**Kick-off: robot arm training workstation**

Technical colleges want to teach robot programming on real tasks without giving up a fenced cell. We will build them a robot arm training workstation: a six-axis arm with its exercises on top of a wheeled control cabinet. Volume is 100 a year.

**Arm**
- Payload 3 kg including the tool, centred up to 60 mm beyond the flange, held at full stretch.
- Reach at least 500 mm to the wrist centre. The middle of every exercise must be reachable with the tool pointing straight down.
- Every joint turns at 200°/s or more.
- Tool flange to ISO 9409-1-31.5-4-M5.

**Exercises**
- Path following on a level and a sloping surface, stacking, clamping, polishing, assembly, pick and place with tool-frame teaching, and grinding.
- Sorting parts of three colours that arrive at 200 mm/s or more.

**Station**
- At most 2.1 x 1.2 m on the floor and 350 kg. With the arm parked it passes a doorway 2.0 m high.
- Work surface 750 to 1,000 mm above the floor.
- Dry classroom. Grinding dust and dropped screws must not reach live parts.
- Supplies: 230 V single phase, 1.3 kW at most, and shop air at 6 bar.
- The robot controller is bought and must be housed: 450 wide, 453 high, 336 deep, 30 kg. Other switchgear snaps onto EN 60715 rail.

**Safety**
- Emergency stops at the operator's place and on the hand-held pendant halt everything that moves.
- Anyone who reaches in from the front stops the station.
- A part held by the tool must not drop at a stop.

We are a small builder of training equipment. This volume carries no metal moulds or stamping dies, and fitters assemble each station by hand with ordinary tools.

## Design

**What full stretch asks of the joints**

With the load 60 mm beyond the flange, the shoulder carries 3 kg x 9.81 x 0.71 m = 21 N m. The links beyond it, estimated at 11.4 kg centred 0.27 m out, add about 30 N m, so axis 2 must hold 51 N m. Axis 3 carries 13 N m from the load and, by estimate, 10 N m from the links, so 23 N m. The load sits 132 mm from axis 5, which makes 3.9 N m there, and as much on axis 4 when the wrist is bent.

**Where the arm stands**

Links of 270 mm and 310 mm (302 forward, 70 up) give a reach of 580 mm. A tool 47 mm long brings the tip to 699 mm.

In the middle of the table, the tool would strike the operator's screen, which begins 522 mm to the right. I put the arm 270 mm left of the middle, so its tip ends about 90 mm short of the screen. The operator stands at the right end, and screen and console face that way. The farthest exercise, the level path plate, has its middle 514 mm from axis 1.

The arm stands on a 15.88 mm aluminium plate held by eight M6 slot nuts. Two longer M6 screws pass on into a frame member below. The shoulder's peak of 167 N m, taken alone with the arm pointing forward, pulls 307 N on the most loaded nut: 167 x 0.1 / (4 x 0.1² + 4 x 0.06²).

**Gearing for torque and speed**

Each joint has a servo motor with a brake and a strain-wave reducer whose crossed-roller bearing carries the link. A size 17 unit is rated at 31 N m, too little for the shoulder. Axes 1 and 2 take size 25 at 120:1, rated at 67 N m. At 250°/s their 400 W motors turn at 5,000 rpm, of 6,000 allowed.

| Axis | Motor | Reducer | Rated | Needed |
|---|---|---|---|---|
| 2 | 400 W | 25, 120:1 | 67 N m | 51 |
| 3 | 150 W | 17, 100:1 | 31 N m | 23 |
| 4 | 50 W | 14, 50:1 | 5.4 N m | about 4.1 with the hand |
| 5 | 50 W | flat 14, 50:1 | 4.8 N m | about 4.1 with the hand |

Axis 6 has 30 W and 3.5 N m. In line with its reducer, motor 3 would end 180 mm from the arm's middle plane, where the side cover ends at 106.5 mm. It therefore lies inside the lower arm's cross member and drives by a toothed belt. Motor 5 does the same in the forearm.

**Hollow links without metal moulds**

The six large links are sand cast in A356, heat treated and machined at their seats. Milling the lower arm from solid would start with an 18 kg block for walls of 5 mm. Casting asks for 1.5° of draft, 2 mm of stock and openings for the core. The wrist body is small and prismatic, so it is milled from 6061.

The lower arm is two pieces, bolted together round turret and elbow. The right one is bolted to both reducers. The left one has trunnions in two support bearings, whose inner rings have 0.08 mm of play and are bonded in place. A tight fit would force each bearing against its reducer.

The two large side covers are vacuum formed; the smaller ones are printed.

**Thirteen lines through turning joints**

Twelve motor cables and an air tube run inside the arm. Twisting them straight through axis 1 would put 165° into 92 mm, or 1,800°/m, on cable made for 360°/m. They roll in two opposed loops instead. At axis 2 the nine that go on wind as a flat spiral. At axis 3 a free length of about 334 mm takes 90° each way, or 270°/m. Axis 4 has a rolling loop and axis 5 another spiral. The tool's two tubes arch outside, with slack for axis 6.

**A table that is also a roof**

Eight slotted aluminium planks, 120 x 20 mm, make the surface at 870 mm. They weigh about 31 kg. A solid plate of that thickness weighs 91 kg and would take the station past 350 kg. Slots at 40 mm pitch also let a teacher move the exercises.

Without a frame the planks would span 1,760 mm. Four cross members bring that down to 560 mm. The frame is welded steel tube with folded 1.52 mm skins.

Dust can fall between planks, so a galvanised tray lies under them, with foam round its lip and a grommet at each cable hole.

The controller enters by the middle doorway before its door is hung. The latch's keeper narrows the opening to 473 mm, which leaves 23 mm in all, and the controller then slides left onto two rails. The right door is wider, to pass the 635 mm wiring panel whole.

**Exercises on common stands**

Eight exercises share one build: a base plate, four square posts and a top plate, in 6061, mostly cut by laser or saw and finished in drill jigs. The tops and post lengths change, and the bases come in two sizes.

A bare hub leaves nothing to assemble, so a loose acetal cap fits over its 34 mm spigot with 0.2 mm of play. A suction cup can't polish, so a felt pad on an aluminium holder takes the suction tool's place on the flange. It weighs about 0.12 kg and is kept under the polishing stand.

A gravity slide can't hold a set speed for sorting, so I use a belt. Its 34 mm roller at 150 rpm gives 267 mm/s. A magazine feeds pucks past a colour sensor, and the belt, measured by an encoder, brings two of the colours to their ejectors. The third runs into a V stop, where the arm picks it. A 10 mm cylinder at 5 bar pushes with 39 N.

**One stop for everything**

Both emergency stops and a light curtain act on a safety relay. It cuts conveyor and grinder, vents the cylinders and stops the controller, which closes the arm's brakes. The vacuum generator is fed ahead of the dump valve and has a check valve, so the cup keeps its part if the blow-off valve, whose tube leads there too, shuts tight without power. The model doesn't settle that valve's type yet.

The 24 V supply is made for 10 A, but its electronic fuses hold it to 8 A, or about 220 W from the mains at 88% efficiency. The controller takes 1,000 W and the panel PC 40 W: 1.26 kW in all. The 24 V side needs 7.6 A at worst, of those 8 A.

**Order of building, and service**

1. Weld and coat the cabinet; fit controller, wired panel and doors.
2. Lay the roof, load the slot nuts and screw down the planks.
3. Build each joint drive aside, then join the arm from base to wrist, feeding the harness through.
4. Mount the exercises, conveyor and console, then the arm, and run cables and air.

The toothed belts are tightened by slotted motor plates. The encoder board and its cells come out with the connector plate at the arm's rear.

**Check against the brief**

- **Payload at full stretch:** met for holding, by the table above, with estimated link masses. Acceleration with 3 kg is to be tested. The 20 mm suction cup is for pucks: even a perfect vacuum would give it only 32 N, so heavy loads need another tool.
- **Reach:** met, 580 mm. All middles are within 514 mm with the tool plumb. The path plate's far corner, 651 mm out, needs a tilted tool.
- **Joint speed:** met, 250°/s at the slowest.
- **Flange:** met: four M5 on a 31.5 mm circle, a 20 mm recess and a 5 mm pin, to the standard.
- **Exercises and sorting:** stands provided for all, with a polishing tool and a cap to assemble; 267 mm/s, met. Sorting reliability is to be tested, and whether the soft cup holds a part against the grinding belt; if not, grinding needs a gripper.
- **Floor space:** met without the guards, 1,840 x 1,036 mm over isolator, latches and gland; with them it must stay within 2.1 x 1.2 m.
- **Doorway:** met, about 1.6 m with the arm parked. The screen only rests on the table and comes off first. The guards must pass under 2.0 m too, or come off as well.
- **Work surface:** met, 870 mm.
- **Mass:** 295 to 310 kg by estimate without the guards, to be weighed with them. On an uneven floor two castors at opposite corners can carry nearly all of it, up to 155 kg each, too much for castors rated at 150 kg. These are rated at 200 kg, enough even at 350 kg, which puts 175 kg on each.
- **Dust and screws:** roof provided for the cabinet; sealing to be tested. The doors have 2 mm gaps and no seals in the model, and must get foam strips. On the table the terminals of the conveyor's 24 V motor driver would lie open to both, so it sits in the cabinet, on one rail with the 24 V supply.
- **Power and air:** 1.26 kW by the ratings, a thin margin to be measured under load; air met, regulated to 5 bar.
- **Controller and rails:** met, except that the isolator is screwed on, not snapped to a rail. May it stay on the end wall, within reach?
- **Emergency stops and held part:** stops provided; holding the part needs a blow-off valve that shuts tight without power, still to be chosen. Both are to be tested.
- **Reaching in from the front:** missed in part. The curtain's lens runs from 1,032 to 1,282 mm above the floor, which leaves at least 162 mm open over the table, and everything above the curtain. A taller one wouldn't do: the front exercises have their middles 120 mm behind it, which a hand at 2 m/s crosses in 0.06 s, before the arm can stop. A clear front guard with gaps for the chutes must replace it, with a door that stops the station when asked to open and unlocks only at standstill; its height has to be worked out.
- **Tooling and hand assembly:** tooling met; no metal moulds or dies. Hand assembly isn't shown: clinch nuts need a press, and bearing seats are warmed. Do the fitters have the means for both?

One danger I don't accept: the tool tip can pass the table's left, rear and front edges, and it comes within 900 + 270 - 699 = 471 mm of the right one, where the operator stands. So for now the site must keep people away from the left and rear, back from the front edge, and from reaching in at the right. Fixed clear guards must also close the left, the rear and, between arm and screen, the right, with a gap for the conveyor; safety-rated limits must keep the arm within all four. Whether the controller offers such limits, and what the guards weigh, has to be worked out.

Weak spots that stay open: axes 4 and 6 have no hard stops, so each needs one, or a safety-rated limit, before release. The station stands on braked castors without levelling feet, so rocking under fast moves is to be tested; if it rocks, feet must be added.

The model that follows doesn't have the guards and their door yet. We can't release it until it does.

design.py (build123d, millimetres) builds the pieces and their assembly, and ends with product, the parts list, where each made piece names the folder of its shop programs. Its other words: bodies: what moves as one, the first standing still; joins: how the copies of a body hold; joints: a tree, each at 0 in the pose drawn; stops: copies that meet at the end of a range; couples: gears, screws, belts and cables; cables: drawn only; order: each copy with the way it comes from, and how far; show: about six seconds of the product at work; yearly: how many are made in a year; spec: the ratings, loads, sizes and flows of such a product; drives: what moves each axis; tools: tool points with their payload. Part 1 of 7:

FILE: design.py
"""Robot training workstation: a 3 kg six-axis arm with its task modules on a wheeled control cabinet."""
import math
from bisect import bisect
from contextlib import contextmanager
from functools import cache
from itertools import accumulate
from typing import NamedTuple

from build123d import *


# ---------------------------------------------------------------- sizes of the arm
# Each link has x forward, y to the arm's left and z up, with the arm at zero.
SHOULDER_Z, LOWER_ARM, ELBOW_RISE, FOREARM, WRIST = 290, 270, 70, 302, 72
POSE = (-23, -6, 35, 0, 61, 0)
RANGES = ((-165, 165), (-110, 110), (-110, 70), (-160, 160), (-120, 120), (-400, 400))
SPEEDS = (250, 250, 250, 320, 320, 420)
STOCK, DRAFT, LEAD_IN = 2, 1.5, 0.5  # machining stock and draft of the castings, chamfer of the seats
PITCH = {3: 0.5, 4: 0.7, 5: 0.8, 6: 1, 8: 1.25, 10: 1.5}
CLEAR = {3: 3.4, 4: 4.5, 5: 5.5, 6: 6.6, 8: 9, 10: 11}
CLINCH = {3: (4.2, 6.3, 1.5), 4: (5.4, 7.9, 2)}  # self-clinching nuts: shank, body, height
RIVET_NUT, UNION = (9, 11, 14), (10, 1)  # rivet nut M6: body, head, length; thread of the bulkhead unions


class Motor(NamedTuple):
    """A flanged servo motor: its face at z = 0, its shaft toward -z."""
    watts: int
    square: float
    corners: float  # diameter over the flange's corners
    flange: float
    pilot: float
    circle: float
    screw: int
    shaft: float
    reach: float  # of the shaft
    flat: float  # length of the shaft's flat
    stator: float
    brake: float
    encoder: float
    grams: int


class Reducer(NamedTuple):
    """A strain-wave unit: its output face at z = 0, its input toward +z."""
    size: str
    ratio: int
    flange_d: float
    flange: float
    body_d: float
    nose: float  # from the output face to the flange
    circle: float
    screw: int
    out_d: float
    out_circle: float
    out_screw: int
    out_count: int
    floor: float  # of the flexspline's cup
    wave_d: float
    pilot: float
    ring: float  # bore of the O-ring
    adapter: float  # thickness of the flange behind it
    grams: int
    pin: int  # the two dowels in its output face
    pin_length: int
    pin_circle: float
    series: str = "standard"

    @property
    def pins(self):
        return ring(self.pin_circle, 2, 90)

    @property
    def back(self):
        return self.nose + self.flange

    @property
    def seat(self):
        return self.back + self.adapter


MOTOR_400 = Motor(400, 60, 81, 7, 50, 70, 5, 14, 30, 15.5, 56, 26, 20, 1500)
MOTOR_150 = Motor(150, 40, 54, 5, 30, 46, 4, 8, 25, 11.5, 66, 22, 16, 800)
MOTOR_50 = Motor(50, 40, 54, 5, 30, 46, 4, 8, 25, 11.5, 42, 22, 16, 500)
MOTOR_30 = Motor(30, 29, 40, 4, 20, 33, 3, 6, 19, 8.5, 40, 20, 14, 270)
SIZE_25 = Reducer("25", 120, 107, 10, 86, 26, 96, 5, 68, 46, 6, 6, 12, 60, 67, 76, 12, 1400, 6, 16, 46)
SIZE_17 = Reducer("17", 100, 79, 8, 63, 22, 71, 4, 48, 27, 5, 6, 11, 42, 48, 56, 5, 650, 4, 10, 38, "high-torque")
SIZE_14 = Reducer("14", 50, 73, 7, 56, 20, 65, 3, 40, 23, 4, 6, 9, 34, 40, 48, 11, 480, 3, 8, 32)
FLAT_14 = Reducer("14 flat", 50, 62, 6, 46, 10.5, 54, 3, 36, 18, 3, 6, 6, 32, 36, 42, 4, 240, 3, 6, 27)
SIZE_11 = Reducer("11", 50, 56, 6, 40, 14, 49, 3, 30, 13, 3, 4, 5, 26, 30, 36, 8, 190, 3, 6, 22)
SPIGOT, OUT_PILOT, RING_CORD, WAVE_SET, FLAT_DEPTH = 1.8, 1.5, 1.5, 2.5, 0.8
BEARINGS = {"6817": (85, 110, 13), "6809": (45, 58, 7), "6805": (25, 37, 7), "688": (8, 16, 5)}
BEARING_GRIPS = {"6817": 0.06, "6809": 0.04, "6805": 0.03, "688": 0.02}  # the aluminium seats are warmed for fitting, and still grip the smallest ring 40 K above the room
BEARING_SEATS = {name: BEARINGS[name][1] - grip for name, grip in BEARING_GRIPS.items()}
ROLLER_SEAT = BEARINGS["688"][1] - 0.01  # the conveyor's bearings run cold
BEARING_PLAY, BEARING_FLOAT = 0.08, 0.5  # a support bearing finds its own place on its trunnion, across and along the axis, and is bonded there
DRIVE_PLAY, PIN_GRIP, PIN_PLAY = 0.05, 0.01, 0.03  # of drives 1 and 2 in the turret, and of a dowel's tight and loose end
MOTOR_PLUGS, SOCKET_DEPTH = {"Large motor plug": (14, 10, 8), "Motor plug": (10, 8, 6), "Encoder plug": (9, 4, 6)}, 4  # width, thickness and height outside the keyed socket
TAIL_SOCKETS = (5, -7)  # power and encoder on the tail of a small motor, with 6 of plastic between them
LINES = {**{f"power {k}": 5 if k < 3 else 4 for k in range(1, 7)}, **{f"encoder {k}": 3 for k in range(1, 7)}, "air": 4}  # diameters of the harness's cables and its tube
ANCHOR, ANCHOR_SCREWS, TIE = (26, 10, 2, 4), [(-9, 0), (9, 0)], (3.6, 1)  # a tie anchor's length, width, foot and saddle; width and thickness of a cable tie
STEEL_BAND = (4.6, 0.3)  # width and thickness of a band clip
MARK_D, MARK_DEPTH = 2, 1  # two dimples face each other across each joint when it stands at zero
PULLEY_TEETH, BELT_PITCH, PULLEY_D, PULLEY_W, BELT_W, BELT_T = 30, 3, 27.9, 9, 6, 1.3
ELBOW_BELT, WRIST_BELT = 156, 96  # centre distances, for belts of 402 and 282
INPUT_SEAT, INPUT_HUB, INPUT_TIP, PULLEY_SET = -0.8, 9.2, 9.5, 11  # from the reducer's back face
BEARING_CAP, BEARING_CAP_CIRCLE = (47, 13, 0.91), 39  # outside, bore and thickness of the cap that shuts in an input shaft's bearings
MOTOR_PLATE, PLATE_SCREWS = (48, 76, 4.76), (28, 62)

FOOT, FOOT_T, FOOT_HOLES, FOOT_PINS = 180, 15, 150, [(52, 79), (52, -79)]
FOOT_SLOT, SLOT_PILOT = (6 + PIN_PLAY, 8, 11), 5.8  # width, length and depth of the slot for the second pin, which points at the first, and the hole drilled before it
BASE_R, BASE_H, BASE_WALL, DECK_Z, DECK_T = 87, 164, 6, 76, 12
DECK_UNDER = 63  # the deck's cast underside: it is thick enough to feed its junction with the wall
BOX_X, BOX_W, BOX_H = -165, 116, 140
BOX_MOUTH = 70  # above the deck the box's walls run straight on into the harness's track, so the bundles meet a blunt corner
PORT, PORT_Z, PORT_SCREWS = (80, 100), 72, (92, 108)
CONNECTOR_PLATE, SOCKETS, AIR_PORTS = (104, 122, 2.28), [(-20, 22), (20, 22)], [(-24 + 16 * k, -18) for k in range(4)]
SOCKET_THREADS = (24, 16)  # motor cable and signal cable: neither plug fits the other's socket
BOARD, BOARD_SCREWS, BOARD_SPACER = (72, 90, 1.6), (62, 80), 10
BOARD_TRAY, TRAY_LEVEL, TRAY_SCREWS, BOARD_SET = (72, 108, 20, 1.9), -46, [(-20, -33), (20, -33)], 63  # the board lies on a tray behind the connector plate, below the harness
BOARD_INLET, BOARD_PLUGS = (0, -38), [(x, y) for y in (28, 37) for x in (-18, 0, 18)]
BOARD_CELLS, CELL_PITCH, CELL_PEGS, PEG_D = [(0, 14), (0, -4)], 52, [(-23.25, 6), (23.25, -6)], 2.64  # two holders for AA cells (Keystone 2460): their pins and fixing holes
STOP_R, STOP_LUG, STOP_SLEEVE, BUFFER, BUFFER_Z, PLATE_STUD = 94, (24, 15), (13, 13), (16, 8), 154.5, [(0, 42)]

SKIRT_R, SKIRT_Z, SKIRT_H, BOSS_R, BARREL_R, TURRET_WALL = 102, 166, 26, 59.5, 62, 7
NECK = [(186, -88, 88, -80, 80, 2), (200, -74, 74, -66, 66, 2.1), (212, -63, 63, -54, 54, 2.3), (226, -57, 57, -47, 47, 2.8), (250, -57, 57, -46, 46, 3.2), (290, -57, 57, -46, 46, 3.2)]
RIGHT_FACE, LEFT_FACE = -51, 52  # the sides of turret and elbow housing
OUT_2, OUT_3, OUT_4, OUT_5, OUT_6 = -74, -41, 86, -28, 60  # the output faces of the reducers
HARNESS_WAY, HARNESS_GROMMET, SKIRT_T = (74, 164), 22, 7  # radius and angle of the two holes in the skirt
LOOP_BORE, LOOP_HUB, LOOP_FLOOR, HARNESS_LOOP, LOOP_ANCHOR, BUNDLES = 156, 78, 74, 70, 134, {1: 14, -1: 10}  # the loops of axis 1: their room, radius and anchors' angle; power on the left, encoders and air on the right
DRUM, DRUM_Y, DRUM_SLIT, DRUM_EYE = (57.15, 1.6), (31, 98), (6.35, 285), (5.5, 59, 170)  # tube on motor 2; its slit's width and angle; size, place and angle of the hole for a tie
BAND_Y, BAND_ANGLE, BAND_GAP, DRUM_TIES = 63, 195, 0.3, (41, 47)  # the lines lie side by side at axis 2: the band's edge in the spiral and along the drum
BAND_END, BAND_HEADING, BAND_BRACKET, BAND_SCREWS = (-12, 74), 62, (24, 37, 12, 1.52), [(10, 0), (18, 0)]  # its outer end on the side support
LINE_D, LINE_PITCH, LINE_SLOT = LINES["air"], 5, (18.35, 6.35)  # up to three lines pass the flange of reducer 4 side by side in a slot

SHOULDER_R, FLANK_R, RIGHT_TOP_R, LEFT_TOP_R, CHEEK_WALL = 64, 1100, 48, 41, 6
RIGHT_IN, RIGHT_RIM, RIGHT_COVER, LEFT_IN, LEFT_RIM, LEFT_COVER = -53, -86, 20.5, 54, 80, 24.5
CROSS, CROSS_Z, CROSS_SCREWS, MOTOR_3_Y = (79, 64), LOWER_ARM - ELBOW_BELT, (62, 36), -66
COVER_WALL, COVER_EDGE, COVER_SCREWS = 2.5, 14, [(-40, 45), (40, 45), (-23, 222), (23, 222)]
SHOULDER_STOPS, ELBOW_STOP, ELBOW_STOP_AT = [(0, 126)], (20, 26), [(20, 194)]  # buffers on the cross member, and the stop pin on the side support
TUBE_CLIP, CLIPS_ON_COVER, CLIP_ON_FOREARM, CLIP_ON_TABLE = (19, 4.5), [(0, 0), (0, 222)], (186, 22), [(-120, 660)]  # base, and height of the tube's middle

ELBOW = [(-70, 0, 110, -45, 45, 4.5), (-44, -28, 116, -49, 49, 4.5), (-22, -42, 117, -49, 49, 4.5), (0, -46, 117, -49, 49, 4.5), (26, -38, 117, -49, 49, 4.5),
         (56, -10, 117, -49, 49, 4.5), (82, 13, 117, -49, 49, 4.2), (108, 20, 118, -48, 48, 3.6)]
ELBOW_EDGE, ELBOW_HUB_R, ELBOW_FRONT, ELBOW_WALL = 16, 41, 102, 6
SEAM_X, SEAM_Z, SEAM_ANGLE, SEAM_SCREWS = 100, 110, 25, [(u, way * v) for u, v in ((-140, 36), (-66, 40)) for way in (-1, 1)]
BULKHEAD, BULKHEAD_ARCH, ELBOW_LIP = 12, (80, 68), 14  # the wall that carries drive 4, diameter and width of its arch under the cover, and the lip round the nose
NOSE_D, NOSE_BORE, NOSE_END, NOSE_PILOT = 94, 84, 148, 88
NOSE_WAYS, FORE_WAY, FORE_CLAMP = [(39, -119), (39, -151)], (0, -30.5), (14, 8, 8)  # radius and angle of the nose's slots; the forearm's clamp, its diameter, length and circle of holes
GUIDE_RING, GUIDE_NOTCH = (83, 7.94), (11, -160, -100)  # it covers the screws of reducer 4; width and angles of its notch for the lines

COLLAR_X, FORE_REAR, FORE_H, FORE_TIP_R, FORE_SIDE, FORK, FORK_ROOT, FORE_PAD = 149.5, 162, 43, 42, 38.5, 30.5, 238, OUT_4 + 37
FORE_NECK = (46, 32)  # outside and bore
FORE_RELIEF, FORE_THROAT = 38, 34.5  # radii of the core behind the collar, where the lines leave their clamp, and in the waist
FORE_COVER = [(0, 0.3, 0), (11, 1.2, 3), (20, 4, 10), (26.5, 9, 18), (29.5, 17, 24)]  # height, inset, set-back of the rear end
FORE_SCREWS, FORE_AIR = [(x, z) for x in (173, 256) for z in (-32, 32)], [(190, 0)]
TRUNNION_D, TRUNNION_FLANGE, TRUNNION_CIRCLE, GROMMET_D = 30, 50, 40, 17
WRIST_STOP_R, WRIST_STOP_PIN, WRIST_GROOVE, WRIST_TRAVEL = 23.5, (4, 12), (5.556, 3), 121  # a pin in the left cheek meets the ends of a groove in the wrist at 123 degrees
WRIST_W, WRIST_H, WRIST_R, WRIST_REAR, WRIST_CAP, CAP_SCREWS = 58, 60, 13, -30, 23, (38, 40)
FLANGE_D, FLANGE_CIRCLE, FLANGE_RECESS, FLANGE_PIN = 40, 31.5, 20, 5  # ISO 9409-1-31.5-4-M5
TOOL_DISC, TOOL_BODY, TOOL_PORTS = (58, 11), (46, 36), [(0, 17), (0, 27.5)]

# ---------------------------------------------------------------- sizes of the bench
LENGTH, DEPTH, FLOOR, TABLE, SKIN, RIM = 1800, 1000, 100, 870, 1.52, 20
EDGE_BREAK = 0.3  # on the cut edges of sheets, plates and planks that a hand meets and that are too large or limp to tumble
RIM_GAP, PLANK_GAP = 4, 0.4  # round the planks, where the roof's lip and its seal stand, and between them
ROOF_T, ROOF_SEAM, ROOF_SEAL = 0.91, (916, 12), (1.5, 2, 12)  # the tray under the planks; the flanges that join its halves; the foam strip round it: squeezed, free and high
TUBE, TUBE_LOW, TUBE_HIGH, TUBE_WALL, BEAM_WALL = 38.1, 25.4, 50.8, 3, 4.76
PLANK, SLOT_PITCH, SLOT, SLOT_ROOM, SLOT_LIP, SLOT_DEPTH = (120, 20), 40, 8.2, 16.4, 2, 8.5
PLANK_L, PLANKS, CROSS_X, PLANK_SCREW_Y = LENGTH - 2 * RIM, 8, (-840, -280, 280, 840), 20
CABLE_PLANKS, TABLE_HOLE_D, TABLE_HOLES = (3, 7), 20, [(x, -20) for x in (400, 440)]
CABLE_HATCH, ARM_CABLES = (38, (-200, -20)), [(12, -8), (9, 8)]  # a hole that the arm's plugs pass, and the size and place of each cable in it
FRAME_TOP = TABLE - PLANK[1] - ROOF_T
INNER_X, SILL, LINTEL = LENGTH / 2 - SKIN, FLOOR + SKIN + TUBE_LOW, FRAME_TOP - TUBE_HIGH
POST_X, RAIL_Y, SHELF_Y = (TUBE / 2 - INNER_X, -349, 181, INNER_X - TUBE / 2), (SKIN + TUBE / 2, DEPTH - SKIN - TUBE / 2), (620, 860)
OPENINGS = ((-857, -371, 1), (159, -327, -1), (857, 203, -1))  # hinge edge, latch edge, and the way from the one to the other
DOOR_Z, DOOR_H, DOOR_T, DOOR_GAP, PIVOT = (SILL + LINTEL) / 2, LINTEL - SILL - 8, 20, 2, (12, 11)
WINDOW_H, WINDOW_MARGINS, WINDOW_R, WINDOW_T, WINDOW_LAP = 566, (46, 74), 16, 4, 12
LATCH_SET, LATCH_SCREWS, CAM_T, CAM_PLAY, KEEPER = 38, [(0, -32), (0, 32)], 4.76, 0.2, (16, 40, 2.28)
CAM_W, CAM_RAMP, CAM_ANGLE = 24, 6, 30  # the ramps on the cam's edges draw in a door that stands 3 ajar
EARTH_STUDS, DOOR_STUD = [(-810, 80), (130, 80), (810, 80), (810, 150)], [(1, 0)]  # one for each door and one for the supply
CASTORS, CASTOR_SWIVEL, CASTOR_PAD, CASTOR_SCREWS, WHEEL_D = [(x, y) for y in (62, DEPTH - 62) for x in (-735, 735)], (-100, -100, -90, -90), (100, 120, 9.53), (72, 72), 76
VENTS, VENT, VENT_HOLE = [(-155, 150), (403, 195), (640, 195)], 120, 104
ISOLATOR, ISOLATOR_SCREWS, MAINS_GLAND = (120, 680), [(-26, -26), (26, 26)], (700, 200)
ARM_X, ARM_Y, ARM_PLATE, ARM_PLATE_SCREWS = -270, 620, (260, 304, 15.88), [(x, y) for x in (-112, 112) for y in (-100, -60, 60, 100)]
ARM_PLATE_SET = 22  # the plate reaches back under the base's connector box, and is its floor

MODULE, SMALL_MODULE, MODULE_BASE, MODULE_TOP, FIXTURE_T, POST, POST_SET = (196, 196), (176, 116), 9.53, 4.76, 25.4, 15.875, 9
POST_H, SHORT_POST, SLOPE_POST, SLOPE, MODULE_SCREWS = 140, 110, 132, 18, [(-40, -40), (40, 40)]
PATH_AT, STACK_AT, SLOPE_AT, CLAMP_AT, POLISH_AT, HUB_AT, TRAY_AT, GRINDER_AT = (-567, 200), (-362, 200), (-150, 200), (-690, 440), (-385, 400), (-190, 400), (12, 480), (-583, 680)
STACK_TRAY, STACK_SCREWS = (156, 124, 22), [(-55, 0), (55, 0)]
NESTS, NEST, POINTER_AT, MARKER_AT, PIN_AT = [(x, y) for x in (2, 60) for y in (-58, 10)], (38, 2.5, 30), (8, 52), (64, 56), (-44, -45)
CLAMP_CYLINDER, CLAMP_STOP, CLAMP_BLOCK, CLAMP_STROKE, CLAMP_ROD_Z, WORK_PLATE, JUNCTION_BOX = (-62, -45), (71, -45), (48, 30, 15.88), 10, 9, (-10, 62), (28, -35)
CLAMP_SENSOR, CLAMP_SENSORS = (4, 18), ((-1, 13.4, -1), (-5, -13.4, 1))  # open and closed on a puck: x and y of each tip, and the way of its groove
DISC_AT, DISC_CLAMPS, FELT_PAD = (-20, 8), [(-52, -42), (44, 22), (58, -30)], (56, 8)
GRINDER_SCREWS, GRINDER_X, GRINDER_AXES, GRINDER_WHEEL, GRINDER_BELT = [(-78, 36), (30, 40)], -60, [(-30, 38), (-30, 200)], (22, 20), (18, 1)

BELT_Y, BELT_Z, CONVEYOR_W, SIDE_T, ROLLER_D, ROLLER_W, CONVEYOR_BELT = 255, 1005, 69.85, 9.53, 34, 66, (62, 1.5)
DRIVE_X, IDLER_X, SIDE_ENDS, SIDE_Z, MOTOR_ANGLE = -12, 455, (-34, 606), (965, 1008), -40
ROLLER_Z, BEAM, BEAM_SCREWS, BED_SCREWS, LEG_X = BELT_Z - CONVEYOR_BELT[1] - ROLLER_D / 2, (12, 432, 31.75), (120, 150, 300, 400), (502, 532), (135, 517)
CONVEYOR_MOTOR = Motor(25, 40, 54, 6, 30, 46, 4, 8, 25, 11.5, 62, 0, 0, 480)
SLIDE_PLATE, SLIDE_SCREWS, TAKE_UP = (86, 52, 4.76), (62, 26), (-6, 2)  # the motor slides toward the roller to put the belt on, and away to tension it
IDLER_SLOT, CYLINDER_THREAD = (14, 5.556), (12, 1.25)
BARREL_PORTS, PORT_FACE, BARREL_SENSORS = [(0, 6), (0, 103)], 7, ((15, 1), (93, -1))  # M5 ports of a round cylinder; where each end sensor begins, and the way of its lead
THROTTLE_MOUTH, BARREL_SENSOR = (18, 0, 11), (22, 5, 9)  # where the tube enters a speed controller; a sensor's length, width and distance from the axis
CROWN, CROWN_FLAT, FAR_PLAY = 0.3, 26, 0.03  # the rollers' crown keeps the belt in the middle; the drive roller's far bearing slides in its seat
JACK_X, JACK_BLOCK, JACK_SCREWS, JACK_OUT = 436.5, (10, 24, 7.94), (972, 980), 4.2  # the screws that tension and square the idler
PICK_X, END_STOP, END_STOP_ANGLE, END_STOP_SCREWS = 25, (-31, 66, 6.35), 25, (-16, 56)
EJECTOR_Z, EJECTOR_PLATE, EJECTOR_SCREWS, EJECTOR_PAD = 1017, (30, 36, 12.7), [(-9, -18), (9, -18)], (16, 15)  # one opposite each chute
LEG, GUARD, GUARD_SCREWS, ENCODER_SCREWS = (52, 72, 3.04), (22, 19), (30, 60), [(0, -14), (0, 14)]
CHUTE_X, CHUTE_W, CHUTE_TOP, CHUTE_FRONT, CHUTE_ANGLE, CHUTE_LIP, CHUTE_SCREWS = (250, 404), 52, 1001, 38, 22, 13, (-12, 12)
CHUTE_LEG_SCREWS, CHUTE_FOOT_SCREWS = [(-17, 35), (17, 35)], [(-17, 11), (17, 11)]
SENSOR_X, SENSOR_Z, SENSOR_SCREWS, RAIL_X, RAIL_Z, RAIL_SENSOR = 446, 1019, (438, 454), (180, 370), 1050, 228
MAGAZINE_X, BED, BED_TOP, MAGAZINE_TOP, MAGAZINE_SCREWS, TUBE_D, TUBE_H = 521, (478, 628, 978), 1028, (66, 69.85, 15.88), (52, 58), (44.45, 38.1), 127
SIGHT_SLOT = (32, 10)
PUSHER, PUSHER_X, STROKE, PUCK, CHANNEL = (70, 38, 21.5), 462, 80, (36, 22), 38.4  # the stroke sets a puck 11 past the idler's crown

CURTAINS, CURTAIN, CURTAIN_Z, CURTAIN_SCREWS, BRACKET_H, BRACKET_W = ((-816, 80, 0), (628, 80, 180)), (34, 36, 270), 1022, (1050, 1150), 305, 110
STACK_LIGHT, LIGHT_D, LIGHT_TIERS = (-787, 160), 75, (85, 126, 176, 226, 246)
CONSOLE = [(857, TABLE), (857, 1030), (734, 1153), (708, 1153), (669, 1114), (790, 993), (790, 940), (704, 940), (704, TABLE)]
CONSOLE_Y, CONSOLE_SCREWS, FACE, FACE_OPENING, FACE_SCREWS = (36, 346), [(815, 120), (815, 240)], (160, 300), (140, 268), (140, 286)
SCREEN_AT, SCREEN_SCREWS, BUTTONS = (0, -38), (124, 174), [(x, 102) for x in (48, 8, -22, -52)]
VALVE_BOX, VALVE_BOX_AT, GAUGES, REGULATOR_AT, REGULATOR_BRACKET = (84, 276, 212), (213, 600), [(0, y) for y in (-90, -30, 30, 90)], (248, 800), (106, 215, 4.76)
MONITOR_AT, CONTROLLER_AT, PENDANT_AT, PENDANT_TILT, HOLDER_T = (624, 700), (-275, 590), (-630, 200), 25, 2.28
VALVE_HOLE, CONSOLE_HOLE = (28, 40), (17, TABLE + 22)  # diameter and height
COVER_STRIP, STRIP_SCREWS, VALVE_STATIONS = (14, 200, 3.04), [(0, -80), (0, 80)], [16 * k - 56 for k in range(8)]
CONTROLLER_W, CONTROLLER_BRACKET, BRACKET_HOLES = 450, (35, 45, 30, 3.04), (22, 32)  # foot, upright, width and sheet; the screws in foot and upright
DUCT, TABLE_DUCTS, TABLE_DUCT_L = (33, 45), [(-75, 320), (-75, 960)], 1500

PANEL_X, PANEL_Z, PANEL_Y, PANEL_T, PANEL_SCREWS = (215, 850), (134, 772), 270, 2.28, [(x, z) for x in CROSS_X[2:] for z in (184, 756)]
PANEL_DUCTS = [(612, (528, z), 0) for z in (152, 720)] + [(534, (x, 436), 90) for x in (238.5, 504.5, 816.5)] + [(n, (x, z), 0) for n, x in ((232, 371.5), (278, 660.5)) for z in (305, 538)]
RAILS = [(228, (372, z)) for z in (635, 421, 237)] + [(275, (660.5, z)) for z in (635, 437, 237)]  # EN 60715, 35 x 7.5
ETHERNET, ETHERNET_PORTS = (11.7, 8, 12), [(-46, 48), (-30, 48)]
# Devices on the rails: width, height, depth, poles
DEVICES = {"Breakers": (140, 82, 68, 8), "Fuse holders": (36, 78, 60, 2), "Contactor": (52, 78, 72, 3), "Relays": (120, 70, 62, 6), "PLC": (110, 100, 70, 1), "PLC module": (45, 100, 70, 1),
           "Grey terminals": (116, 58, 44, 19), "Blue terminals": (58, 58, 44, 9), "Earth terminals": (32, 58, 44, 5), "End clamp": (8, 50, 36, 1),
           "Power supply": (63, 125, 113, 1), "Motor driver": (45, 100, 70, 1)}
DEVICE_PLACES = [("Breakers", 355, 635), ("Fuse holders", 452, 635), ("Contactor", 564, 635), ("Relays", 656, 635), ("PLC", 653, 437), ("PLC module", 731, 437), ("Grey terminals", 322, 237),
                 ("Blue terminals", 412, 237), ("Earth terminals", 464, 237), ("Earth terminals", 540, 237), ("Grey terminals", 614.5, 237), ("Grey terminals", 731, 237), ("End clamp", 793.5, 237),
                 ("Power supply", 430, 421), ("Motor driver", 330, 421)]


# ---------------------------------------------------------------- features
# A place across an axis is (y, z) for X, (x, z) for Y and (x, y) for Z.
AXES = {"X": Vector(1, 0, 0), "Y": Vector(0, 1, 0), "Z": Vector(0, 0, 1)}
CENTRE, CUT = [(0, 0)], Mode.SUBTRACT


def point(axis, w, u=0, v=0):
    return Vector({"X": (w, u, v), "Y": (u, w, v), "Z": (u, v, w)}[axis])


def ring(d, count, start=0, at=(0, 0)):
    """Places on a bolt circle."""
    turns = [math.radians(start + 360 * k / count) for k in range(count)]
    return [(at[0] + d / 2 * math.cos(a), at[1] + d / 2 * math.sin(a)) for a in turns]


def corners(w, h, at=(0, 0)):
    return [(at[0] + i * w / 2, at[1] + j * h / 2) for i, j in ((-1, -1), (1, -1), (1, 1), (-1, 1))]


def outline(axis, w, points, r=0):
    """A closed outline across the axis at w, through corners (u, v) or (u, v, radius)."""
    spots, bends = [point(axis, w, *p[:2]) for p in points], []
    for k, p in enumerate(spots):
        radius, a, b = points[k][2] if len(points[k]) > 2 else r, (spots[k - 1] - p).normalized(), (spots[(k + 1) % len(spots)] - p).normalized()
        half = math.radians(a.get_angle(b)) / 2
        bends.append((p + a * radius / math.tan(half), p + (a + b).normalized() * (radius / math.sin(half) - radius), p + b * radius / math.tan(half)) if radius else (p,))
    edges = []
    for bend, following in zip(bends, bends[1:] + bends[:1]):
        edges += [Edge.make_three_point_arc(*bend)] if len(bend) > 1 else []
        edges += [Edge.make_line(bend[-1], following[0])] if (bend[-1] - following[0]).length > 1e-6 else []
    return Wire(edges)


def prism(axis, a, b, points, r=0, mode=Mode.ADD):
    """Extrudes an outline along the axis from a to b."""
    extrude(Face(outline(axis, a, points, r)), b - a, dir=AXES[axis], mode=mode)


def pad(axis, a, b, w, h, at=CENTRE, r=0, mode=Mode.ADD):
    """Extrudes a rectangle with corner radius r at each place."""
    extrude([Face(outline(axis, a, corners(w, h, p), r)) for p in at], b - a, dir=AXES[axis], mode=mode)


def block(x0, x1, y0, y1, z0, z1, mode=Mode.ADD):
    prism("Z", z0, z1, [(x0, y0), (x1, y0), (x1, y1), (x0, y1)], mode=mode)


def lean(height):
    return abs(height) * math.tan(math.radians(DRAFT))


def drafted(axis, a, b, w, h, at=(0, 0), r=6, mode=Mode.ADD):
    """A pad that narrows from a to b by the draft."""
    loft([Face(outline(axis, level, corners(w - 2 * s, h - 2 * s, at), r - s)) for level, s in ((a, 0), (b, lean(b - a)))], ruled=True, mode=mode)


def turned(axis, profile, at=CENTRE, mode=Mode.ADD):
    """Revolves a profile of (radius, place along the axis[, corner radius]) about each place."""
    solid = Solid.revolve(Face(outline("Y", 0, profile)), 360, Axis.Z)
    add([Plane(point(axis, 0, *p), z_dir=AXES[axis]) * solid for p in at], mode=mode)


def rod(axis, d, a, b, at=CENTRE, mode=Mode.ADD):
    turned(axis, [(0, a), (d / 2, a), (d / 2, b), (0, b)], at, mode)


def boss(axis, d, a, b, at=CENTRE, mode=Mode.ADD):
    """A round pad that narrows from a to b by the draft."""
    turned(axis, [(0, a), (d / 2, a), (d / 2 - lean(b - a), b), (0, b)], at, mode)


def bore(axis, d, a, b, at=CENTRE):
    rod(axis, d, a, b, at, CUT)


def seat(axis, d, a, b, at=CENTRE):
    """A bore from its mouth a to its shoulder b, with a lead-in."""
    turned(axis, [(0, a), (d / 2 + LEAD_IN, a), (d / 2, a + math.copysign(LEAD_IN, b - a)), (d / 2, b), (0, b)], at, CUT)


def tapped(axis, m, a, b, at=CENTRE):
    """A blind thread from a to b; the drill goes three pitches further."""
    end, core = b + math.copysign(3 * PITCH[m], b - a), round(m - PITCH[m], 1) / 2
    turned(axis, [(0, a), (m / 2, a), (m / 2, b), (core, b), (core, end), (0, end)], at, CUT)


def countersunk(axis, m, a, b, at):
    """A hole from a to b for a countersunk screw whose head lies at a."""
    head = 1.12 * m
    turned(axis, [(0, a), (head, a), (CLEAR[m] / 2, a + math.copysign(head - CLEAR[m] / 2, b - a)), (CLEAR[m] / 2, b), (0, b)], at, CUT)


def rivet_nut_holes(axis, a, b, at):
    body, head, _ = RIVET_NUT
    turned(axis, [(0, a), (head / 2, a), (body / 2, a + math.copysign((head - body) / 2, b - a)), (body / 2, b), (0, b)], at, CUT)


def pin_holes(axis, unit, face, way, at=None):
    """Blind holes in a link for the dowels of a reducer's output."""
    bore(axis, unit.pin + PIN_PLAY, face, face + way * (unit.pin_length / 2 + 0.5), at or unit.pins)


def zero_mark(axis, face, way, at):
    """A dimple in a face that looks that way along the axis."""
    bore(axis, MARK_D, face + 2 * way, face - MARK_DEPTH * way, [at])


def slot_ends(way, at=(0, 0)):
    """The centres of the ends of a slot that lies along a circle; way: its radius and angle."""
    return ring(LINE_SLOT[0] - LINE_SLOT[1], 2, way[1] + 90, ring(2 * way[0], 1, way[1], at)[0])


def line_slot(axis, a, b, ends):
    p, q = (point(axis, a, *end) for end in ends)
    with BuildSketch(Plane((p + q) / 2, x_dir=q - p, z_dir=AXES[axis]), mode=Mode.PRIVATE) as slot:
        SlotOverall(*LINE_SLOT)
    extrude(slot.sketch, b - a, dir=AXES[axis], mode=CUT)


def arc_slot(axis, a, b, r, width, angles, at=(0, 0), mode=CUT):
    """A slot along a circle, between two angles."""
    plane = Plane(point(axis, a), z_dir=AXES[axis])
    ends = [plane.to_local_coords(point(axis, a, *ring(2 * r, 1, angle, at)[0])) for angle in (angles[0], sum(angles) / 2, angles[1])]
    with BuildSketch(plane, mode=Mode.PRIVATE) as slot:
        SlotArc(Edge.make_three_point_arc(*ends), width)
    extrude(slot.sketch, b - a, dir=AXES[axis], mode=mode)


def beyond(axis, a, way):
    """Faces the piece off at a: takes away what lies on that side."""
    pad(axis, a, a + way * 500, 1000, 1000, mode=CUT)


def folded(axis, a, b, path, t):
    """Sheet of thickness t, to the left of an open path, bent at an inner radius of t and running from a to b."""
    spots = [Vector(*p) for p in path]
    ways = [(q - p).normalized() for p, q in zip(spots, spots[1:])]
    near, far = [], []
    for p, before, after in zip(spots, ways[:1] + ways, ways + ways[-1:]):
        mean, turn = (before + after).normalized(), before.cross(after).Z
        q = p + Vector(-mean.Y, mean.X) * (t / mean.dot(after))
        radii = (0, 0) if abs(turn) < 1e-6 else (2 * t, t) if turn > 0 else (t, 2 * t)
        near.append((p.X, p.Y, radii[0]))
        far.append((q.X, q.Y, radii[1]))
    prism(axis, a, b, near + far[::-1])


def break_edges(sheet, size, t=SKIN, shortest=0):
    """Chamfers the outline and openings of a sheet of thickness t, on both sides. Round holes keep their square edges, which clinch studs and nuts need."""
    normals = {}
    for face in sheet.faces():
        for edge in face.edges():
            normals.setdefault(edge, []).append(face.normal_at(edge @ 0.5))
    if size:
        chamfer([edge for edge, sides in normals.items() if abs(sides[0].dot(sides[-1])) < 0.1 and not edge.is_closed and abs(edge.length - t) > 0.01 and edge.length > shortest], size)


# ---------------------------------------------------------------- flowing bodies
def section(x, y0, y1, z0, z1, n, slope):
    """The outline across X at x; n is 2 for an ellipse and 6 for nearly a square. Both halves lean in by slope, the draft."""
    y, half, mid, edges = (y0 + y1) / 2, (y1 - y0) / 2, (z0 + z1) / 2, []
    for high in (z1 - mid, z0 - mid):
        inward = min(slope * abs(high), 0.6 * half)
        turns = [k * math.pi / 400 for k in range(401)]
        rise = [abs(math.sin(t)) ** (2 / n) if 0 < k < 400 else 0 for k, t in enumerate(turns)]
        fine = [Vector(x, y + (half - inward * r) * math.copysign(abs(math.cos(t)) ** (2 / n), math.cos(t)), mid + high * r) for t, r in zip(turns, rise)]
        run = [0, *accumulate((b - a).length for a, b in zip(fine, fine[1:]))]
        spots = [(bisect(run, s := run[-1] * k / 12) - 1, s) for k in range(1, 12)]
        points = [fine[0], *(fine[i] + (fine[i + 1] - fine[i]) * ((s - run[i]) / (run[i + 1] - run[i])) for i, s in spots), fine[-1]]
        ways = [Vector(0, -inward, way * high).normalized() * (run[-1] / 12) for way in (1, -1)]
        edges.append(Edge.make_spline(points, ways, parameters=list(range(13)), scale=False))
    return Wire(edges)


def even(rows, count=24):
    """Rows at even steps, on curves that pass through the given ones and never overshoot them."""
    steps = [math.hypot(b[0] - a[0], max(abs(v - u) for u, v in zip(a[1:5], b[1:5]))) for a, b in zip(rows, rows[1:])]
    rates = [[(v - u) / h for u, v in zip(a, b)] for a, b, h in zip(rows, rows[1:], steps)]
    slopes = [rates[0], *([2 * p * q / (p + q) if p * q > 0 else 0 for p, q in zip(a, b)] for a, b in zip(rates, rates[1:])), rates[-1]]
    out = []
    for i in range(count):
        s, k = i * sum(steps) / (count - 1), 0
        while k < len(steps) - 1 and s > steps[k]:
            s, k = s - steps[k], k + 1
        t, h = s / steps[k], steps[k]
        out.append([(1 + 2 * t) * (1 - t) ** 2 * a + t * (1 - t) ** 2 * h * p + t * t * (3 - 2 * t) * b + t * t * (t - 1) * h * q for a, b, p, q in zip(rows[k], rows[k + 1], slopes[k], slopes[k + 1])])
    return out


def flowing(rows, at, wall=0, edge=0):
    """A smooth solid along X of the plane at, through rows (x, y0, y1, z0, z1, n). With wall: the room inside. edge rounds and closes its first end."""
    near = lambda k: (rows[max(k - 1, 0)], rows[min(k + 1, len(rows) - 1)])
    slope = lambda k, i: (near(k)[1][i] - near(k)[0][i]) / (near(k)[1][0] - near(k)[0][0])
    rows = [(r[0], *(r[i] + wall * math.hypot(1, slope(k, i)) * (1 if i % 2 else -1) for i in range(1, 5)), r[5]) for k, r in enumerate(rows)]
    if edge:
        (x, y0, y1, z0, z1, n), r = rows[0], edge - wall
        rows = [(x + wall + r * (1 - math.sqrt(1 - f * f)), y0 + (s := r * (1 - f)), y1 - s, z0 + s, z1 - s, n) for f in (0.12, 0.3, 0.5, 0.7, 0.87, 0.97)] + rows[1:]
    rows = even(rows)
    steep = [min(math.hypot(1, max(abs(slope(k, 1)), abs(slope(k, 2)))), 4) for k in range(len(rows))]
    return Solid.make_loft([at * section(*r, lean(s)) for r, s in zip(rows, steep)])


# ---------------------------------------------------------------- the arm's castings
# Each is its skin (with machining stock), less its room (the core), less what is machined.
@cache
def base_skin():
    with BuildPart() as skin:
        foot, wall = FOOT_T + 1.5, lambda z: (BASE_R + 0.5 - lean(z + STOCK), z)
        turned("Z", [(0, -STOCK), (BASE_R + 3.3, -STOCK), (BASE_R + 3.2, foot), (*wall(foot), 3), wall(BASE_H + STOCK), (0, BASE_H + STOCK)])
        drafted("Z", -STOCK, foot, FOOT + 2, FOOT + 2, r=15)
        drafted("Z", -STOCK, BOX_H, 130, BOX_W + 6, (BOX_X - 5.5 + 65, 0), r=10)
        fillet(skin.faces().filter_by_position(Axis.Z, BOX_H - 0.1, BOX_H + 0.1).edges().filter_by(GeomType.LINE), 4)
        drafted("Z", BOX_H - 1, BASE_H + STOCK, *STOP_LUG, (4 - STOP_R, 0), r=3)  # lug that stops axis 1
    return skin.part


@cache
def base_room():
    with BuildPart() as room:
        turned("Z", [(0, -STOCK), (BASE_R - BASE_WALL - 1, -STOCK), (BASE_R - BASE_WALL - 2.8, DECK_UNDER, 4), (0, DECK_UNDER)])
        turned("Z", [(0, DECK_Z + OUT_PILOT + STOCK), (LOOP_HUB / 2 + 1, DECK_Z + OUT_PILOT + STOCK), (LOOP_HUB / 2 + 4, LOOP_FLOOR + STOCK), (LOOP_BORE / 2 - 3.5, LOOP_FLOOR + STOCK, 4),
                     (LOOP_BORE / 2 - STOCK, BASE_H + STOCK), (0, BASE_H + STOCK)])
        drafted("Z", -STOCK, BOX_H - 7, 98, BOX_W - 8, (BOX_X + 7 + 49, 0), r=8)
        drafted("Z", LOOP_FLOOR + STOCK, BOX_H - 7, BOX_MOUTH, BOX_W - 8 - 2 * lean(LOOP_FLOOR + 2 * STOCK), (-LOOP_BORE / 2, 0))
        boss("Z", 86, DECK_Z - DECK_T + 2, DECK_Z - DECK_T - STOCK, mode=CUT)  # pad for the screw heads
    return room.part


LOOP_ANCHORS = {side: Rot(0, 0, side * LOOP_ANCHOR) * Pos(HARNESS_LOOP, 0, 0) * Rot(0, 0, 90) for side in BUNDLES}
LOOP_SCREWS = [tuple((place * Pos(*p)).position)[:2] for place in LOOP_ANCHORS.values() for p in ANCHOR_SCREWS]
HARNESS_HOLES = [ring(2 * HARNESS_WAY[0], 1, side * HARNESS_WAY[1])[0] for side in BUNDLES]


@cache
def make_base():
    with BuildPart() as base:
        add(base_skin())
        add(base_room(), mode=CUT)
        beyond("Z", 0, -1)
        beyond("Z", BASE_H, 1)
        beyond("X", BOX_X, -1)
        bore("Z", 80, DECK_Z - DECK_T - STOCK, DECK_Z - DECK_T)
        bore("Z", 84, DECK_Z + OUT_PILOT, DECK_Z + 10)
        seat("Z", SIZE_25.out_d + 0.03, DECK_Z + OUT_PILOT, DECK_Z)
        turned("Z", [(LOOP_HUB / 2, LOOP_FLOOR), (LOOP_BORE / 2, LOOP_FLOOR), (LOOP_BORE / 2, BASE_H), (LOOP_HUB / 2, BASE_H)], mode=CUT)  # a smooth track for the harness
        bore("Z", 3, DECK_UNDER, LOOP_FLOOR, LOOP_SCREWS)
        bore("Z", CLEAR[6], DECK_Z - DECK_T, DECK_Z, ring(SIZE_25.out_circle, 6))
        pin_holes("Z", SIZE_25, DECK_Z, -1)
        bore("Z", 12, 0, FOOT_T, corners(FOOT_HOLES, FOOT_HOLES))
        bore("Z", 22, FOOT_T, FOOT_T + 3, corners(FOOT_HOLES, FOOT_HOLES))
        bore("Z", FOOT_SLOT[0], 0, FOOT_T + 2, FOOT_PINS[:1])
        bore("Z", SLOT_PILOT, 0, FOOT_T + 2, FOOT_PINS[1:])
        pad("Z", 0, FOOT_SLOT[2], *FOOT_SLOT[:2], FOOT_PINS[1:], FOOT_SLOT[0] / 2, CUT)
        bore("Y", 4, -STOP_LUG[1], STOP_LUG[1], [(-STOP_R, BUFFER_Z)])
        pad("X", BOX_X, BOX_X + 14, *PORT, [(0, PORT_Z)], r=7, mode=CUT)
        tapped("X", 4, BOX_X, BOX_X + 7, corners(*PORT_SCREWS, (0, PORT_Z)))
        zero_mark("X", 4.5 - STOP_R - STOP_LUG[0] / 2, -1, (0, BASE_H - 3))
    return base.part


UPRIGHT = Plane((0, 0, 0), x_dir=(0, 0, 1), z_dir=(0, 1, 0))
AXIS_2 = [(0, SHOULDER_Z)]
SEAT_1, SEAT_2 = DECK_Z + SIZE_25.seat, OUT_2 + SIZE_25.seat
BOSS_END = SEAT_1 - 4


@cache
def turret_skin():
    top = SKIRT_Z + SKIRT_H
    with BuildPart() as skin:
        turned("Z", [(0, BOSS_END - 5), (BOSS_R, BOSS_END - 5), (BOSS_R, SKIRT_Z - 5), (SKIRT_R, SKIRT_Z - 5), (SKIRT_R, top - 1, 7), (40, top + 7), (0, top + 7)])
        add(flowing(NECK, UPRIGHT))
        turned("Y", [(0, RIGHT_FACE - STOCK), (BARREL_R - 1, RIGHT_FACE - STOCK), (BARREL_R + 0.5, 0), (BARREL_R - 1, LEFT_FACE + STOCK), (0, LEFT_FACE + STOCK)], AXIS_2)
    return skin.part


@cache
def turret_room():
    left, right = LEFT_FACE - BEARINGS["6817"][2], SEAT_2 + 12
    with BuildPart() as room:
        add(flowing(NECK, UPRIGHT, TURRET_WALL))
        rod("Y", 2 * BARREL_R - 4, right, -100, AXIS_2, CUT)
        rod("Y", 2 * BARREL_R - 4, left - 5, 100, AXIS_2, CUT)
        turned("Z", [(0, BOSS_END - 25), (39.5, BOSS_END - 25), (39.5, SEAT_1 + 18), (50, SEAT_1 + 26), (50, SKIRT_Z + SKIRT_T), (SKIRT_R - 8, SKIRT_Z + SKIRT_T, 3), (SKIRT_R - 8, SKIRT_Z + 19, 3), (60, SKIRT_Z + 22), (0, SKIRT_Z + 22)])
        rod("Z", 17, SKIRT_Z, SKIRT_Z + SKIRT_H, [(STOP_R, 0)], CUT)  # boss for the stop screw
        turned("Y", [(0, RIGHT_FACE - 20), (51, RIGHT_FACE - 20), (51.5, SEAT_2 - STOCK), (39.5, SEAT_2 - STOCK), (40, right + 1), (54, right + 1, 3), (54.5, left - 6, 3), (50, left - 6), (50, left + STOCK),
                     (53, left + STOCK), (52, LEFT_FACE + 20), (0, LEFT_FACE + 20)], AXIS_2)
    return room.part


@cache
def make_turret():
    with BuildPart() as turret:
        add(turret_skin())
        add(turret_room(), mode=CUT)
        beyond("Z", BOSS_END, -1)
        turned("Z", [(BOSS_R + 1, SKIRT_Z - 6), (110, SKIRT_Z - 6), (110, SKIRT_Z), (BOSS_R + 1, SKIRT_Z)], mode=CUT)
        turned("Z", [(BOSS_R, SKIRT_Z - 6), (BOSS_R + 1, SKIRT_Z - 6), (BOSS_R + 1, SKIRT_Z - 1), (BOSS_R, SKIRT_Z - 1)], mode=CUT)
        seat("Z", SIZE_25.flange_d + DRIVE_PLAY, BOSS_END, SEAT_1)
        bore("Z", MOTOR_400.corners + 2, SEAT_1, SEAT_1 + 22)
        tapped("Z", 5, SEAT_1, SEAT_1 + 9, ring(SIZE_25.circle, 6))
        bore("Z", HARNESS_GROMMET, SKIRT_Z, SKIRT_Z + SKIRT_T + 1, HARNESS_HOLES)
        bore("Z", 3, SKIRT_Z, SKIRT_Z + SKIRT_T + 1, LOOP_SCREWS)
        tapped("Z", 8, SKIRT_Z, SKIRT_Z + 14, [(STOP_R, 0)])
        rod("Y", 130, RIGHT_FACE, RIGHT_FACE - 5, AXIS_2, CUT)
        seat("Y", SIZE_25.flange_d + DRIVE_PLAY, RIGHT_FACE, SEAT_2, AXIS_2)
        bore("Y", MOTOR_400.corners + 2, SEAT_2, SEAT_2 + 14, AXIS_2)
        bore("Y", 5, SEAT_2, SEAT_2 + 14, ring(SIZE_25.circle, 6, at=AXIS_2[0]))
        rod("Y", 130, LEFT_FACE, LEFT_FACE + 5, AXIS_2, CUT)
        seat("Y", BEARING_SEATS["6817"], LEFT_FACE, LEFT_FACE - BEARINGS["6817"][2], AXIS_2)
        zero_mark("X", -SKIRT_R, -1, (0, SKIRT_Z + 4))
        zero_mark("X", 1 - BARREL_R, -1, (RIGHT_FACE + 4, SHOULDER_Z))
    return turret.part


def cheek(top_r, y, inset=0):
    """The side view of the lower arm at y: a round at each axis, joined by hollow flanks."""
    d0, d1 = SHOULDER_R + FLANK_R, top_r + FLANK_R
    cz = (d0 ** 2 - d1 ** 2 + LOWER_ARM ** 2) / (2 * LOWER_ARM)
    low, top, flanks = Vector(0, y, 0), Vector(0, y, LOWER_ARM), []
    for side in (1, -1):
        c = Vector(side * math.sqrt(d0 ** 2 - cz ** 2), y, cz)
        flanks.append([c + (p - c).normalized() * (FLANK_R + inset) for p in (low, (low + top) / 2, top)])
    arcs = [flanks[0], (flanks[0][2], top + (0, 0, top_r - inset), flanks[1][2]), flanks[1][::-1], (flanks[1][0], low - (0, 0, SHOULDER_R - inset), flanks[0][0])]
    return Face(Wire([Edge.make_three_point_arc(*a) for a in arcs]))


def cheek_slab(top_r, a, b, inset=0, edge=4):
    """A cheek's outline, drafted from a to b, where its edge is rounded."""
    with BuildPart() as slab:
        loft([cheek(top_r, a, inset), cheek(top_r, b, inset + lean(b - a))], ruled=True)
        fillet(slab.faces().sort_by(Axis.Y)[-1 if b > a else 0].edges(), edge)
    return slab.part


AXIS_3, MOTOR_3 = [(0, LOWER_ARM)], (0, CROSS_Z)
SEAT_3, JACK_HOLES = OUT_3 - SIZE_17.nose, [(s * CROSS_SCREWS[0] / 2, CROSS_Z) for s in (-1, 1)]
CROSS_SIDE = (CROSS[0] + 3) / 2 - lean(RIGHT_IN - 1)  # of the cross member, in the arm's middle plane


@cache
def lower_arm_skin():
    with BuildPart() as skin:
        add(cheek_slab(RIGHT_TOP_R, RIGHT_RIM - STOCK, RIGHT_IN))
        drafted("Y", RIGHT_IN - 1, LEFT_FACE + STOCK, CROSS[0] + 3, CROSS[1], MOTOR_3, r=12)
        pad_y = OUT_2 + OUT_PILOT + STOCK
        turned("Y", [(0, RIGHT_IN + 1), (56, RIGHT_IN + 1), (55, OUT_2 - 3, 3), (41, OUT_2 - 3), (39, pad_y), (0, pad_y)], mode=CUT)  # cup for reducer 2
    return skin.part

@cache
def lower_arm_room():
    rim, floor = RIGHT_RIM - STOCK, RIGHT_IN - 8
    with BuildPart() as room:
        add(cheek_slab(RIGHT_TOP_R, rim, floor, CHEEK_WALL - 1, 2))
        boss("Y", 2 * SHOULDER_R + 4, floor + 1, rim - 1, mode=CUT)
        boss("Y", 12, floor + 1, rim - 1, COVER_SCREWS[2:], CUT)
        boss("Y", 2 * RIGHT_TOP_R, floor + 1, SEAT_3 - STOCK, AXIS_3, CUT)
        drafted("Y", floor + 1, MOTOR_3_Y - STOCK, 74, 56, MOTOR_3, mode=CUT)
        pad("Y", rim, LEFT_FACE + 20, 48, 47, [MOTOR_3], r=7)
        rod("Y", SIZE_17.body_d - 2 * STOCK, rim, RIGHT_IN + 12, AXIS_3)
    return room.part


@cache
def make_lower_arm():
    with BuildPart() as arm:
        add(lower_arm_skin())
        add(lower_arm_room(), mode=CUT)
        beyond("Y", RIGHT_RIM, -1)
        beyond("Y", LEFT_FACE, 1)
        bore("Y", 84, OUT_2 + OUT_PILOT, OUT_2 + 6)
        seat("Y", SIZE_25.out_d + 0.03, OUT_2 + OUT_PILOT, OUT_2)
        bore("Y", CLEAR[6], RIGHT_RIM, OUT_2, ring(SIZE_25.out_circle, 6))
        pin_holes("Y", SIZE_25, OUT_2, -1)
        bore("Y", SIZE_17.flange_d + 2, SEAT_3, SEAT_3 - 4, AXIS_3)
        seat("Y", SIZE_17.body_d + 0.03, SEAT_3, RIGHT_IN, AXIS_3)
        bore("Y", 4, SEAT_3, RIGHT_IN, ring(SIZE_17.circle, 6, at=AXIS_3[0]))
        pad("Y", MOTOR_3_Y, MOTOR_3_Y - STOCK, 80, 62, [MOTOR_3], mode=CUT)
        tapped("Y", 4, MOTOR_3_Y, MOTOR_3_Y + 8, corners(*PLATE_SCREWS[::-1], MOTOR_3))
        tapped("Y", 3, RIGHT_RIM, RIGHT_RIM + 7, COVER_SCREWS)
        tapped("Y", 5, LEFT_FACE, LEFT_FACE - 12, corners(*CROSS_SCREWS, MOTOR_3))
        for way in (-1, 1):
            tapped("X", 4, way * (CROSS_SIDE + 1), way * (CROSS_SIDE - 7.5), SHOULDER_STOPS)
        zero_mark("X", 0.7 - SHOULDER_R, -1, (RIGHT_IN - 7, 0))
        zero_mark("Z", LOWER_ARM + RIGHT_TOP_R - 0.7, 1, (0, RIGHT_IN - 7))
    return arm.part


TRUNNIONS, LEFT_FLOOR = [(CENTRE, *BEARINGS["6817"]), (AXIS_3, *BEARINGS["6809"])], LEFT_IN + 7
BAND_POST = Plane((BAND_END[0], LEFT_FLOOR, BAND_END[1]), x_dir=point("Y", 0, *ring(2, 1, BAND_HEADING + 90)[0]), z_dir=AXES["Y"]).location * Pos(LINE_D / 2, 0, 0)


@cache
def side_support_skin():
    with BuildPart() as skin:
        add(cheek_slab(LEFT_TOP_R, LEFT_RIM + STOCK, LEFT_IN))
        drafted("Y", LEFT_IN + 1, LEFT_FACE - STOCK, CROSS[0] - 2, CROSS[1] - 5, MOTOR_3, r=9)
        for at, d, _, width in TRUNNIONS:
            boss("Y", d + 6, LEFT_IN + 1, LEFT_FACE - width - STOCK + 1, at)
    return skin.part


@cache
def side_support_room():
    rim, floor = LEFT_RIM + STOCK, LEFT_FLOOR
    with BuildPart() as room:
        add(cheek_slab(LEFT_TOP_R, rim, floor, CHEEK_WALL - 1, 3))
        boss("Y", 12, floor - 1, rim + 1, COVER_SCREWS[2:], CUT)
        boss("Y", 16, floor - 1, rim + 1, COVER_SCREWS[:2], CUT)
        pad("Y", rim, LEFT_FACE - 16, 44, 42, [MOTOR_3], r=7)
        for at, d, _, width in TRUNNIONS:
            rod("Y", d - 10, rim, LEFT_FACE - width - 14, at)
    return room.part


@cache
def make_side_support():
    with BuildPart() as support:
        add(side_support_skin())
        add(side_support_room(), mode=CUT)
        beyond("Y", LEFT_RIM, 1)
        pad("Y", LEFT_FACE, LEFT_FACE - 4, 90, 70, [MOTOR_3], mode=CUT)
        for at, d, _, width in TRUNNIONS:
            r, end, shoulder = (d - BEARING_PLAY) / 2, LEFT_FACE - width + 1, LEFT_FACE + BEARING_FLOAT
            turned("Y", [(0, end), (r - LEAD_IN, end), (r, end + LEAD_IN), (r, shoulder), (r + 6, shoulder), (r + 6, end - 5), (0, end - 5)], at, CUT)
        bore("Y", CLEAR[5], LEFT_FACE, LEFT_FLOOR, corners(*CROSS_SCREWS, MOTOR_3))
        bore("Y", 10, LEFT_IN + 6, LEFT_IN + 12, corners(*CROSS_SCREWS, MOTOR_3))
        bore("Y", 5, LEFT_FACE, LEFT_IN + 8, JACK_HOLES)  # two of its screws, turned in here, lift it off again
        bore("Y", CLEAR[8], LEFT_IN, LEFT_FLOOR, ELBOW_STOP_AT)
        bore("Y", 3, LEFT_IN, LEFT_FLOOR, [tuple((BAND_POST * Pos(*p)).position)[::2] for p in BAND_SCREWS])
        tapped("Y", 3, LEFT_RIM, LEFT_RIM - 7, COVER_SCREWS)
    return support.part


AXIS_4, SEAT_4 = [(0, ELBOW_RISE)], OUT_4 - SIZE_14.seat
SEAM = Plane((SEAM_X, 0, SEAM_Z)).rotated((0, -SEAM_ANGLE, 0))


def on_seam(d, a, b, at=SEAM_SCREWS):
    """Cylinders square to the seam of the elbow's cover."""
    return [SEAM * Pos(u, v, a) * Solid.make_cylinder(d / 2, b - a) for u, v in at]


@cache
def elbow_skin():
    with BuildPart() as skin:
        add(flowing(ELBOW, Plane.XZ, edge=ELBOW_EDGE))
        turned("Y", [(0, RIGHT_FACE - STOCK), (ELBOW_HUB_R - 1.5, RIGHT_FACE - STOCK), (ELBOW_HUB_R, 0), (ELBOW_HUB_R - 1.5, LEFT_FACE + STOCK), (0, LEFT_FACE + STOCK)])
    return skin.part


@cache
def elbow_room():
    left = LEFT_FACE - BEARINGS["6809"][2]
    with BuildPart() as room:
        add(flowing(ELBOW, Plane.XZ, ELBOW_WALL, ELBOW_EDGE))
        beyond("X", ELBOW_FRONT - ELBOW_LIP, 1)
        pad("X", SEAT_4 - BULKHEAD, SEAT_4 + STOCK, 200, 300, mode=CUT)
        boss("Y", 78, RIGHT_FACE - 5, OUT_3 + 9, mode=CUT)
        boss("Y", 44, OUT_3, OUT_3 + 10 + STOCK, mode=CUT)  # pad for the screw heads
        boss("Y", 70, LEFT_FACE + 5, left - 5, mode=CUT)
        add([SEAM * Pos(u, math.copysign(45, v), 0) * Box(14, 30, 32) for u, v in SEAM_SCREWS[:2]], mode=CUT)  # lugs for the cover's rear screws
        turned("Y", [(0, 0), (25, 0), (25, left + STOCK), (27, left + STOCK), (26.5, LEFT_FACE + 20), (0, LEFT_FACE + 20)])
        rod("X", MOTOR_50.corners - 2, SEAT_4 - 20, SEAT_4 + 10, AXIS_4)
        rod("X", NOSE_PILOT - 2 * STOCK, SEAT_4 + STOCK, ELBOW_FRONT + 25, AXIS_4)
        pad("X", ELBOW_FRONT - ELBOW_LIP - 4, ELBOW_FRONT + 25, 52, 24, [(0, SEAM_Z)])  # the lip is open at the top
        arc_slot("X", SEAT_4 - BULKHEAD - 1, SEAT_4 + STOCK + 1, 40.5, 8.5, (NOSE_WAYS[1][1] - 4, NOSE_WAYS[0][1] + 8), AXIS_4[0], Mode.ADD)  # window for the lines
    return room.part


@cache
def bulkhead_arch():
    with BuildPart() as arch:
        rod("X", BULKHEAD_ARCH[0], SEAT_4 - BULKHEAD, SEAT_4 + STOCK, AXIS_4)
        pad("X", 0, ELBOW_FRONT, BULKHEAD_ARCH[1], 40, [(0, ELBOW_RISE + 25)], mode=Mode.INTERSECT)
    return arch.part


@cache
def make_elbow_housing():
    with BuildPart() as housing:
        add(elbow_skin())
        split(bisect_by=SEAM, keep=Keep.BOTTOM)
        add(bulkhead_arch())
        add(elbow_room(), mode=CUT)
        beyond("X", ELBOW_FRONT, 1)
        beyond("Y", RIGHT_FACE, -1)
        beyond("Y", LEFT_FACE, 1)
        bore("Y", SIZE_17.body_d + 3, RIGHT_FACE, OUT_3 - OUT_PILOT)
        seat("Y", SIZE_17.out_d + 0.03, OUT_3 - OUT_PILOT, OUT_3)
        bore("Y", CLEAR[5], OUT_3, OUT_3 + 10, ring(SIZE_17.out_circle, 6))
        pin_holes("Y", SIZE_17, OUT_3, 1)
        bore("Y", 46, OUT_3 + 10, OUT_3 + 10 + STOCK)
        seat("Y", BEARING_SEATS["6809"], LEFT_FACE, LEFT_FACE - BEARINGS["6809"][2])
        seat("X", NOSE_PILOT + 0.03, ELBOW_FRONT, SEAT_4, AXIS_4)
        bore("X", MOTOR_50.corners + 2, SEAT_4, SEAT_4 - BULKHEAD - 1, AXIS_4)
        tapped("X", 3, SEAT_4, SEAT_4 - 8, ring(SIZE_14.circle, 6, at=AXIS_4[0]))
        zero_mark("Y", -48.6, -1, (0, RIGHT_TOP_R + 3))
        add(on_seam(3, -7, 0) + on_seam(2.5, -8.5, -7), mode=CUT)
    return housing.part


AXIS_5, MOTOR_5 = [(FOREARM, 0)], (FOREARM - WRIST_BELT, 0)


def fore_side(y, inset=0, back=0):
    """The side view of the forearm at y."""
    rear, h, r = FORE_REAR + back + (0 if back else inset), FORE_H - inset, FORE_TIP_R - inset
    tip = [Vector(FOREARM, y, -r), Vector(FOREARM + r, y, 0), Vector(FOREARM, y, r)]
    with BuildLine() as side:
        FilletPolyline(tip[2], (rear, y, h), (rear, y, -h), tip[0], radius=12)
        ThreePointArc(*tip)
    return Face(side.wire())


@cache
def forearm_skin():
    side = FORE_SIDE + STOCK
    with BuildPart() as skin:
        loft([fore_side(-side), fore_side(0, -lean(side)), fore_side(side)], ruled=True)
        turned("X", [(0, OUT_4 - 5), (25, OUT_4 - 5), (25, COLLAR_X - 4), (NOSE_D / 2 - 1, COLLAR_X - 4), (NOSE_D / 2 - 1, FORE_REAR - 5, 8), (FORE_SIDE - 1, FORE_REAR + 4), (0, FORE_REAR + 4)])
    return skin.part
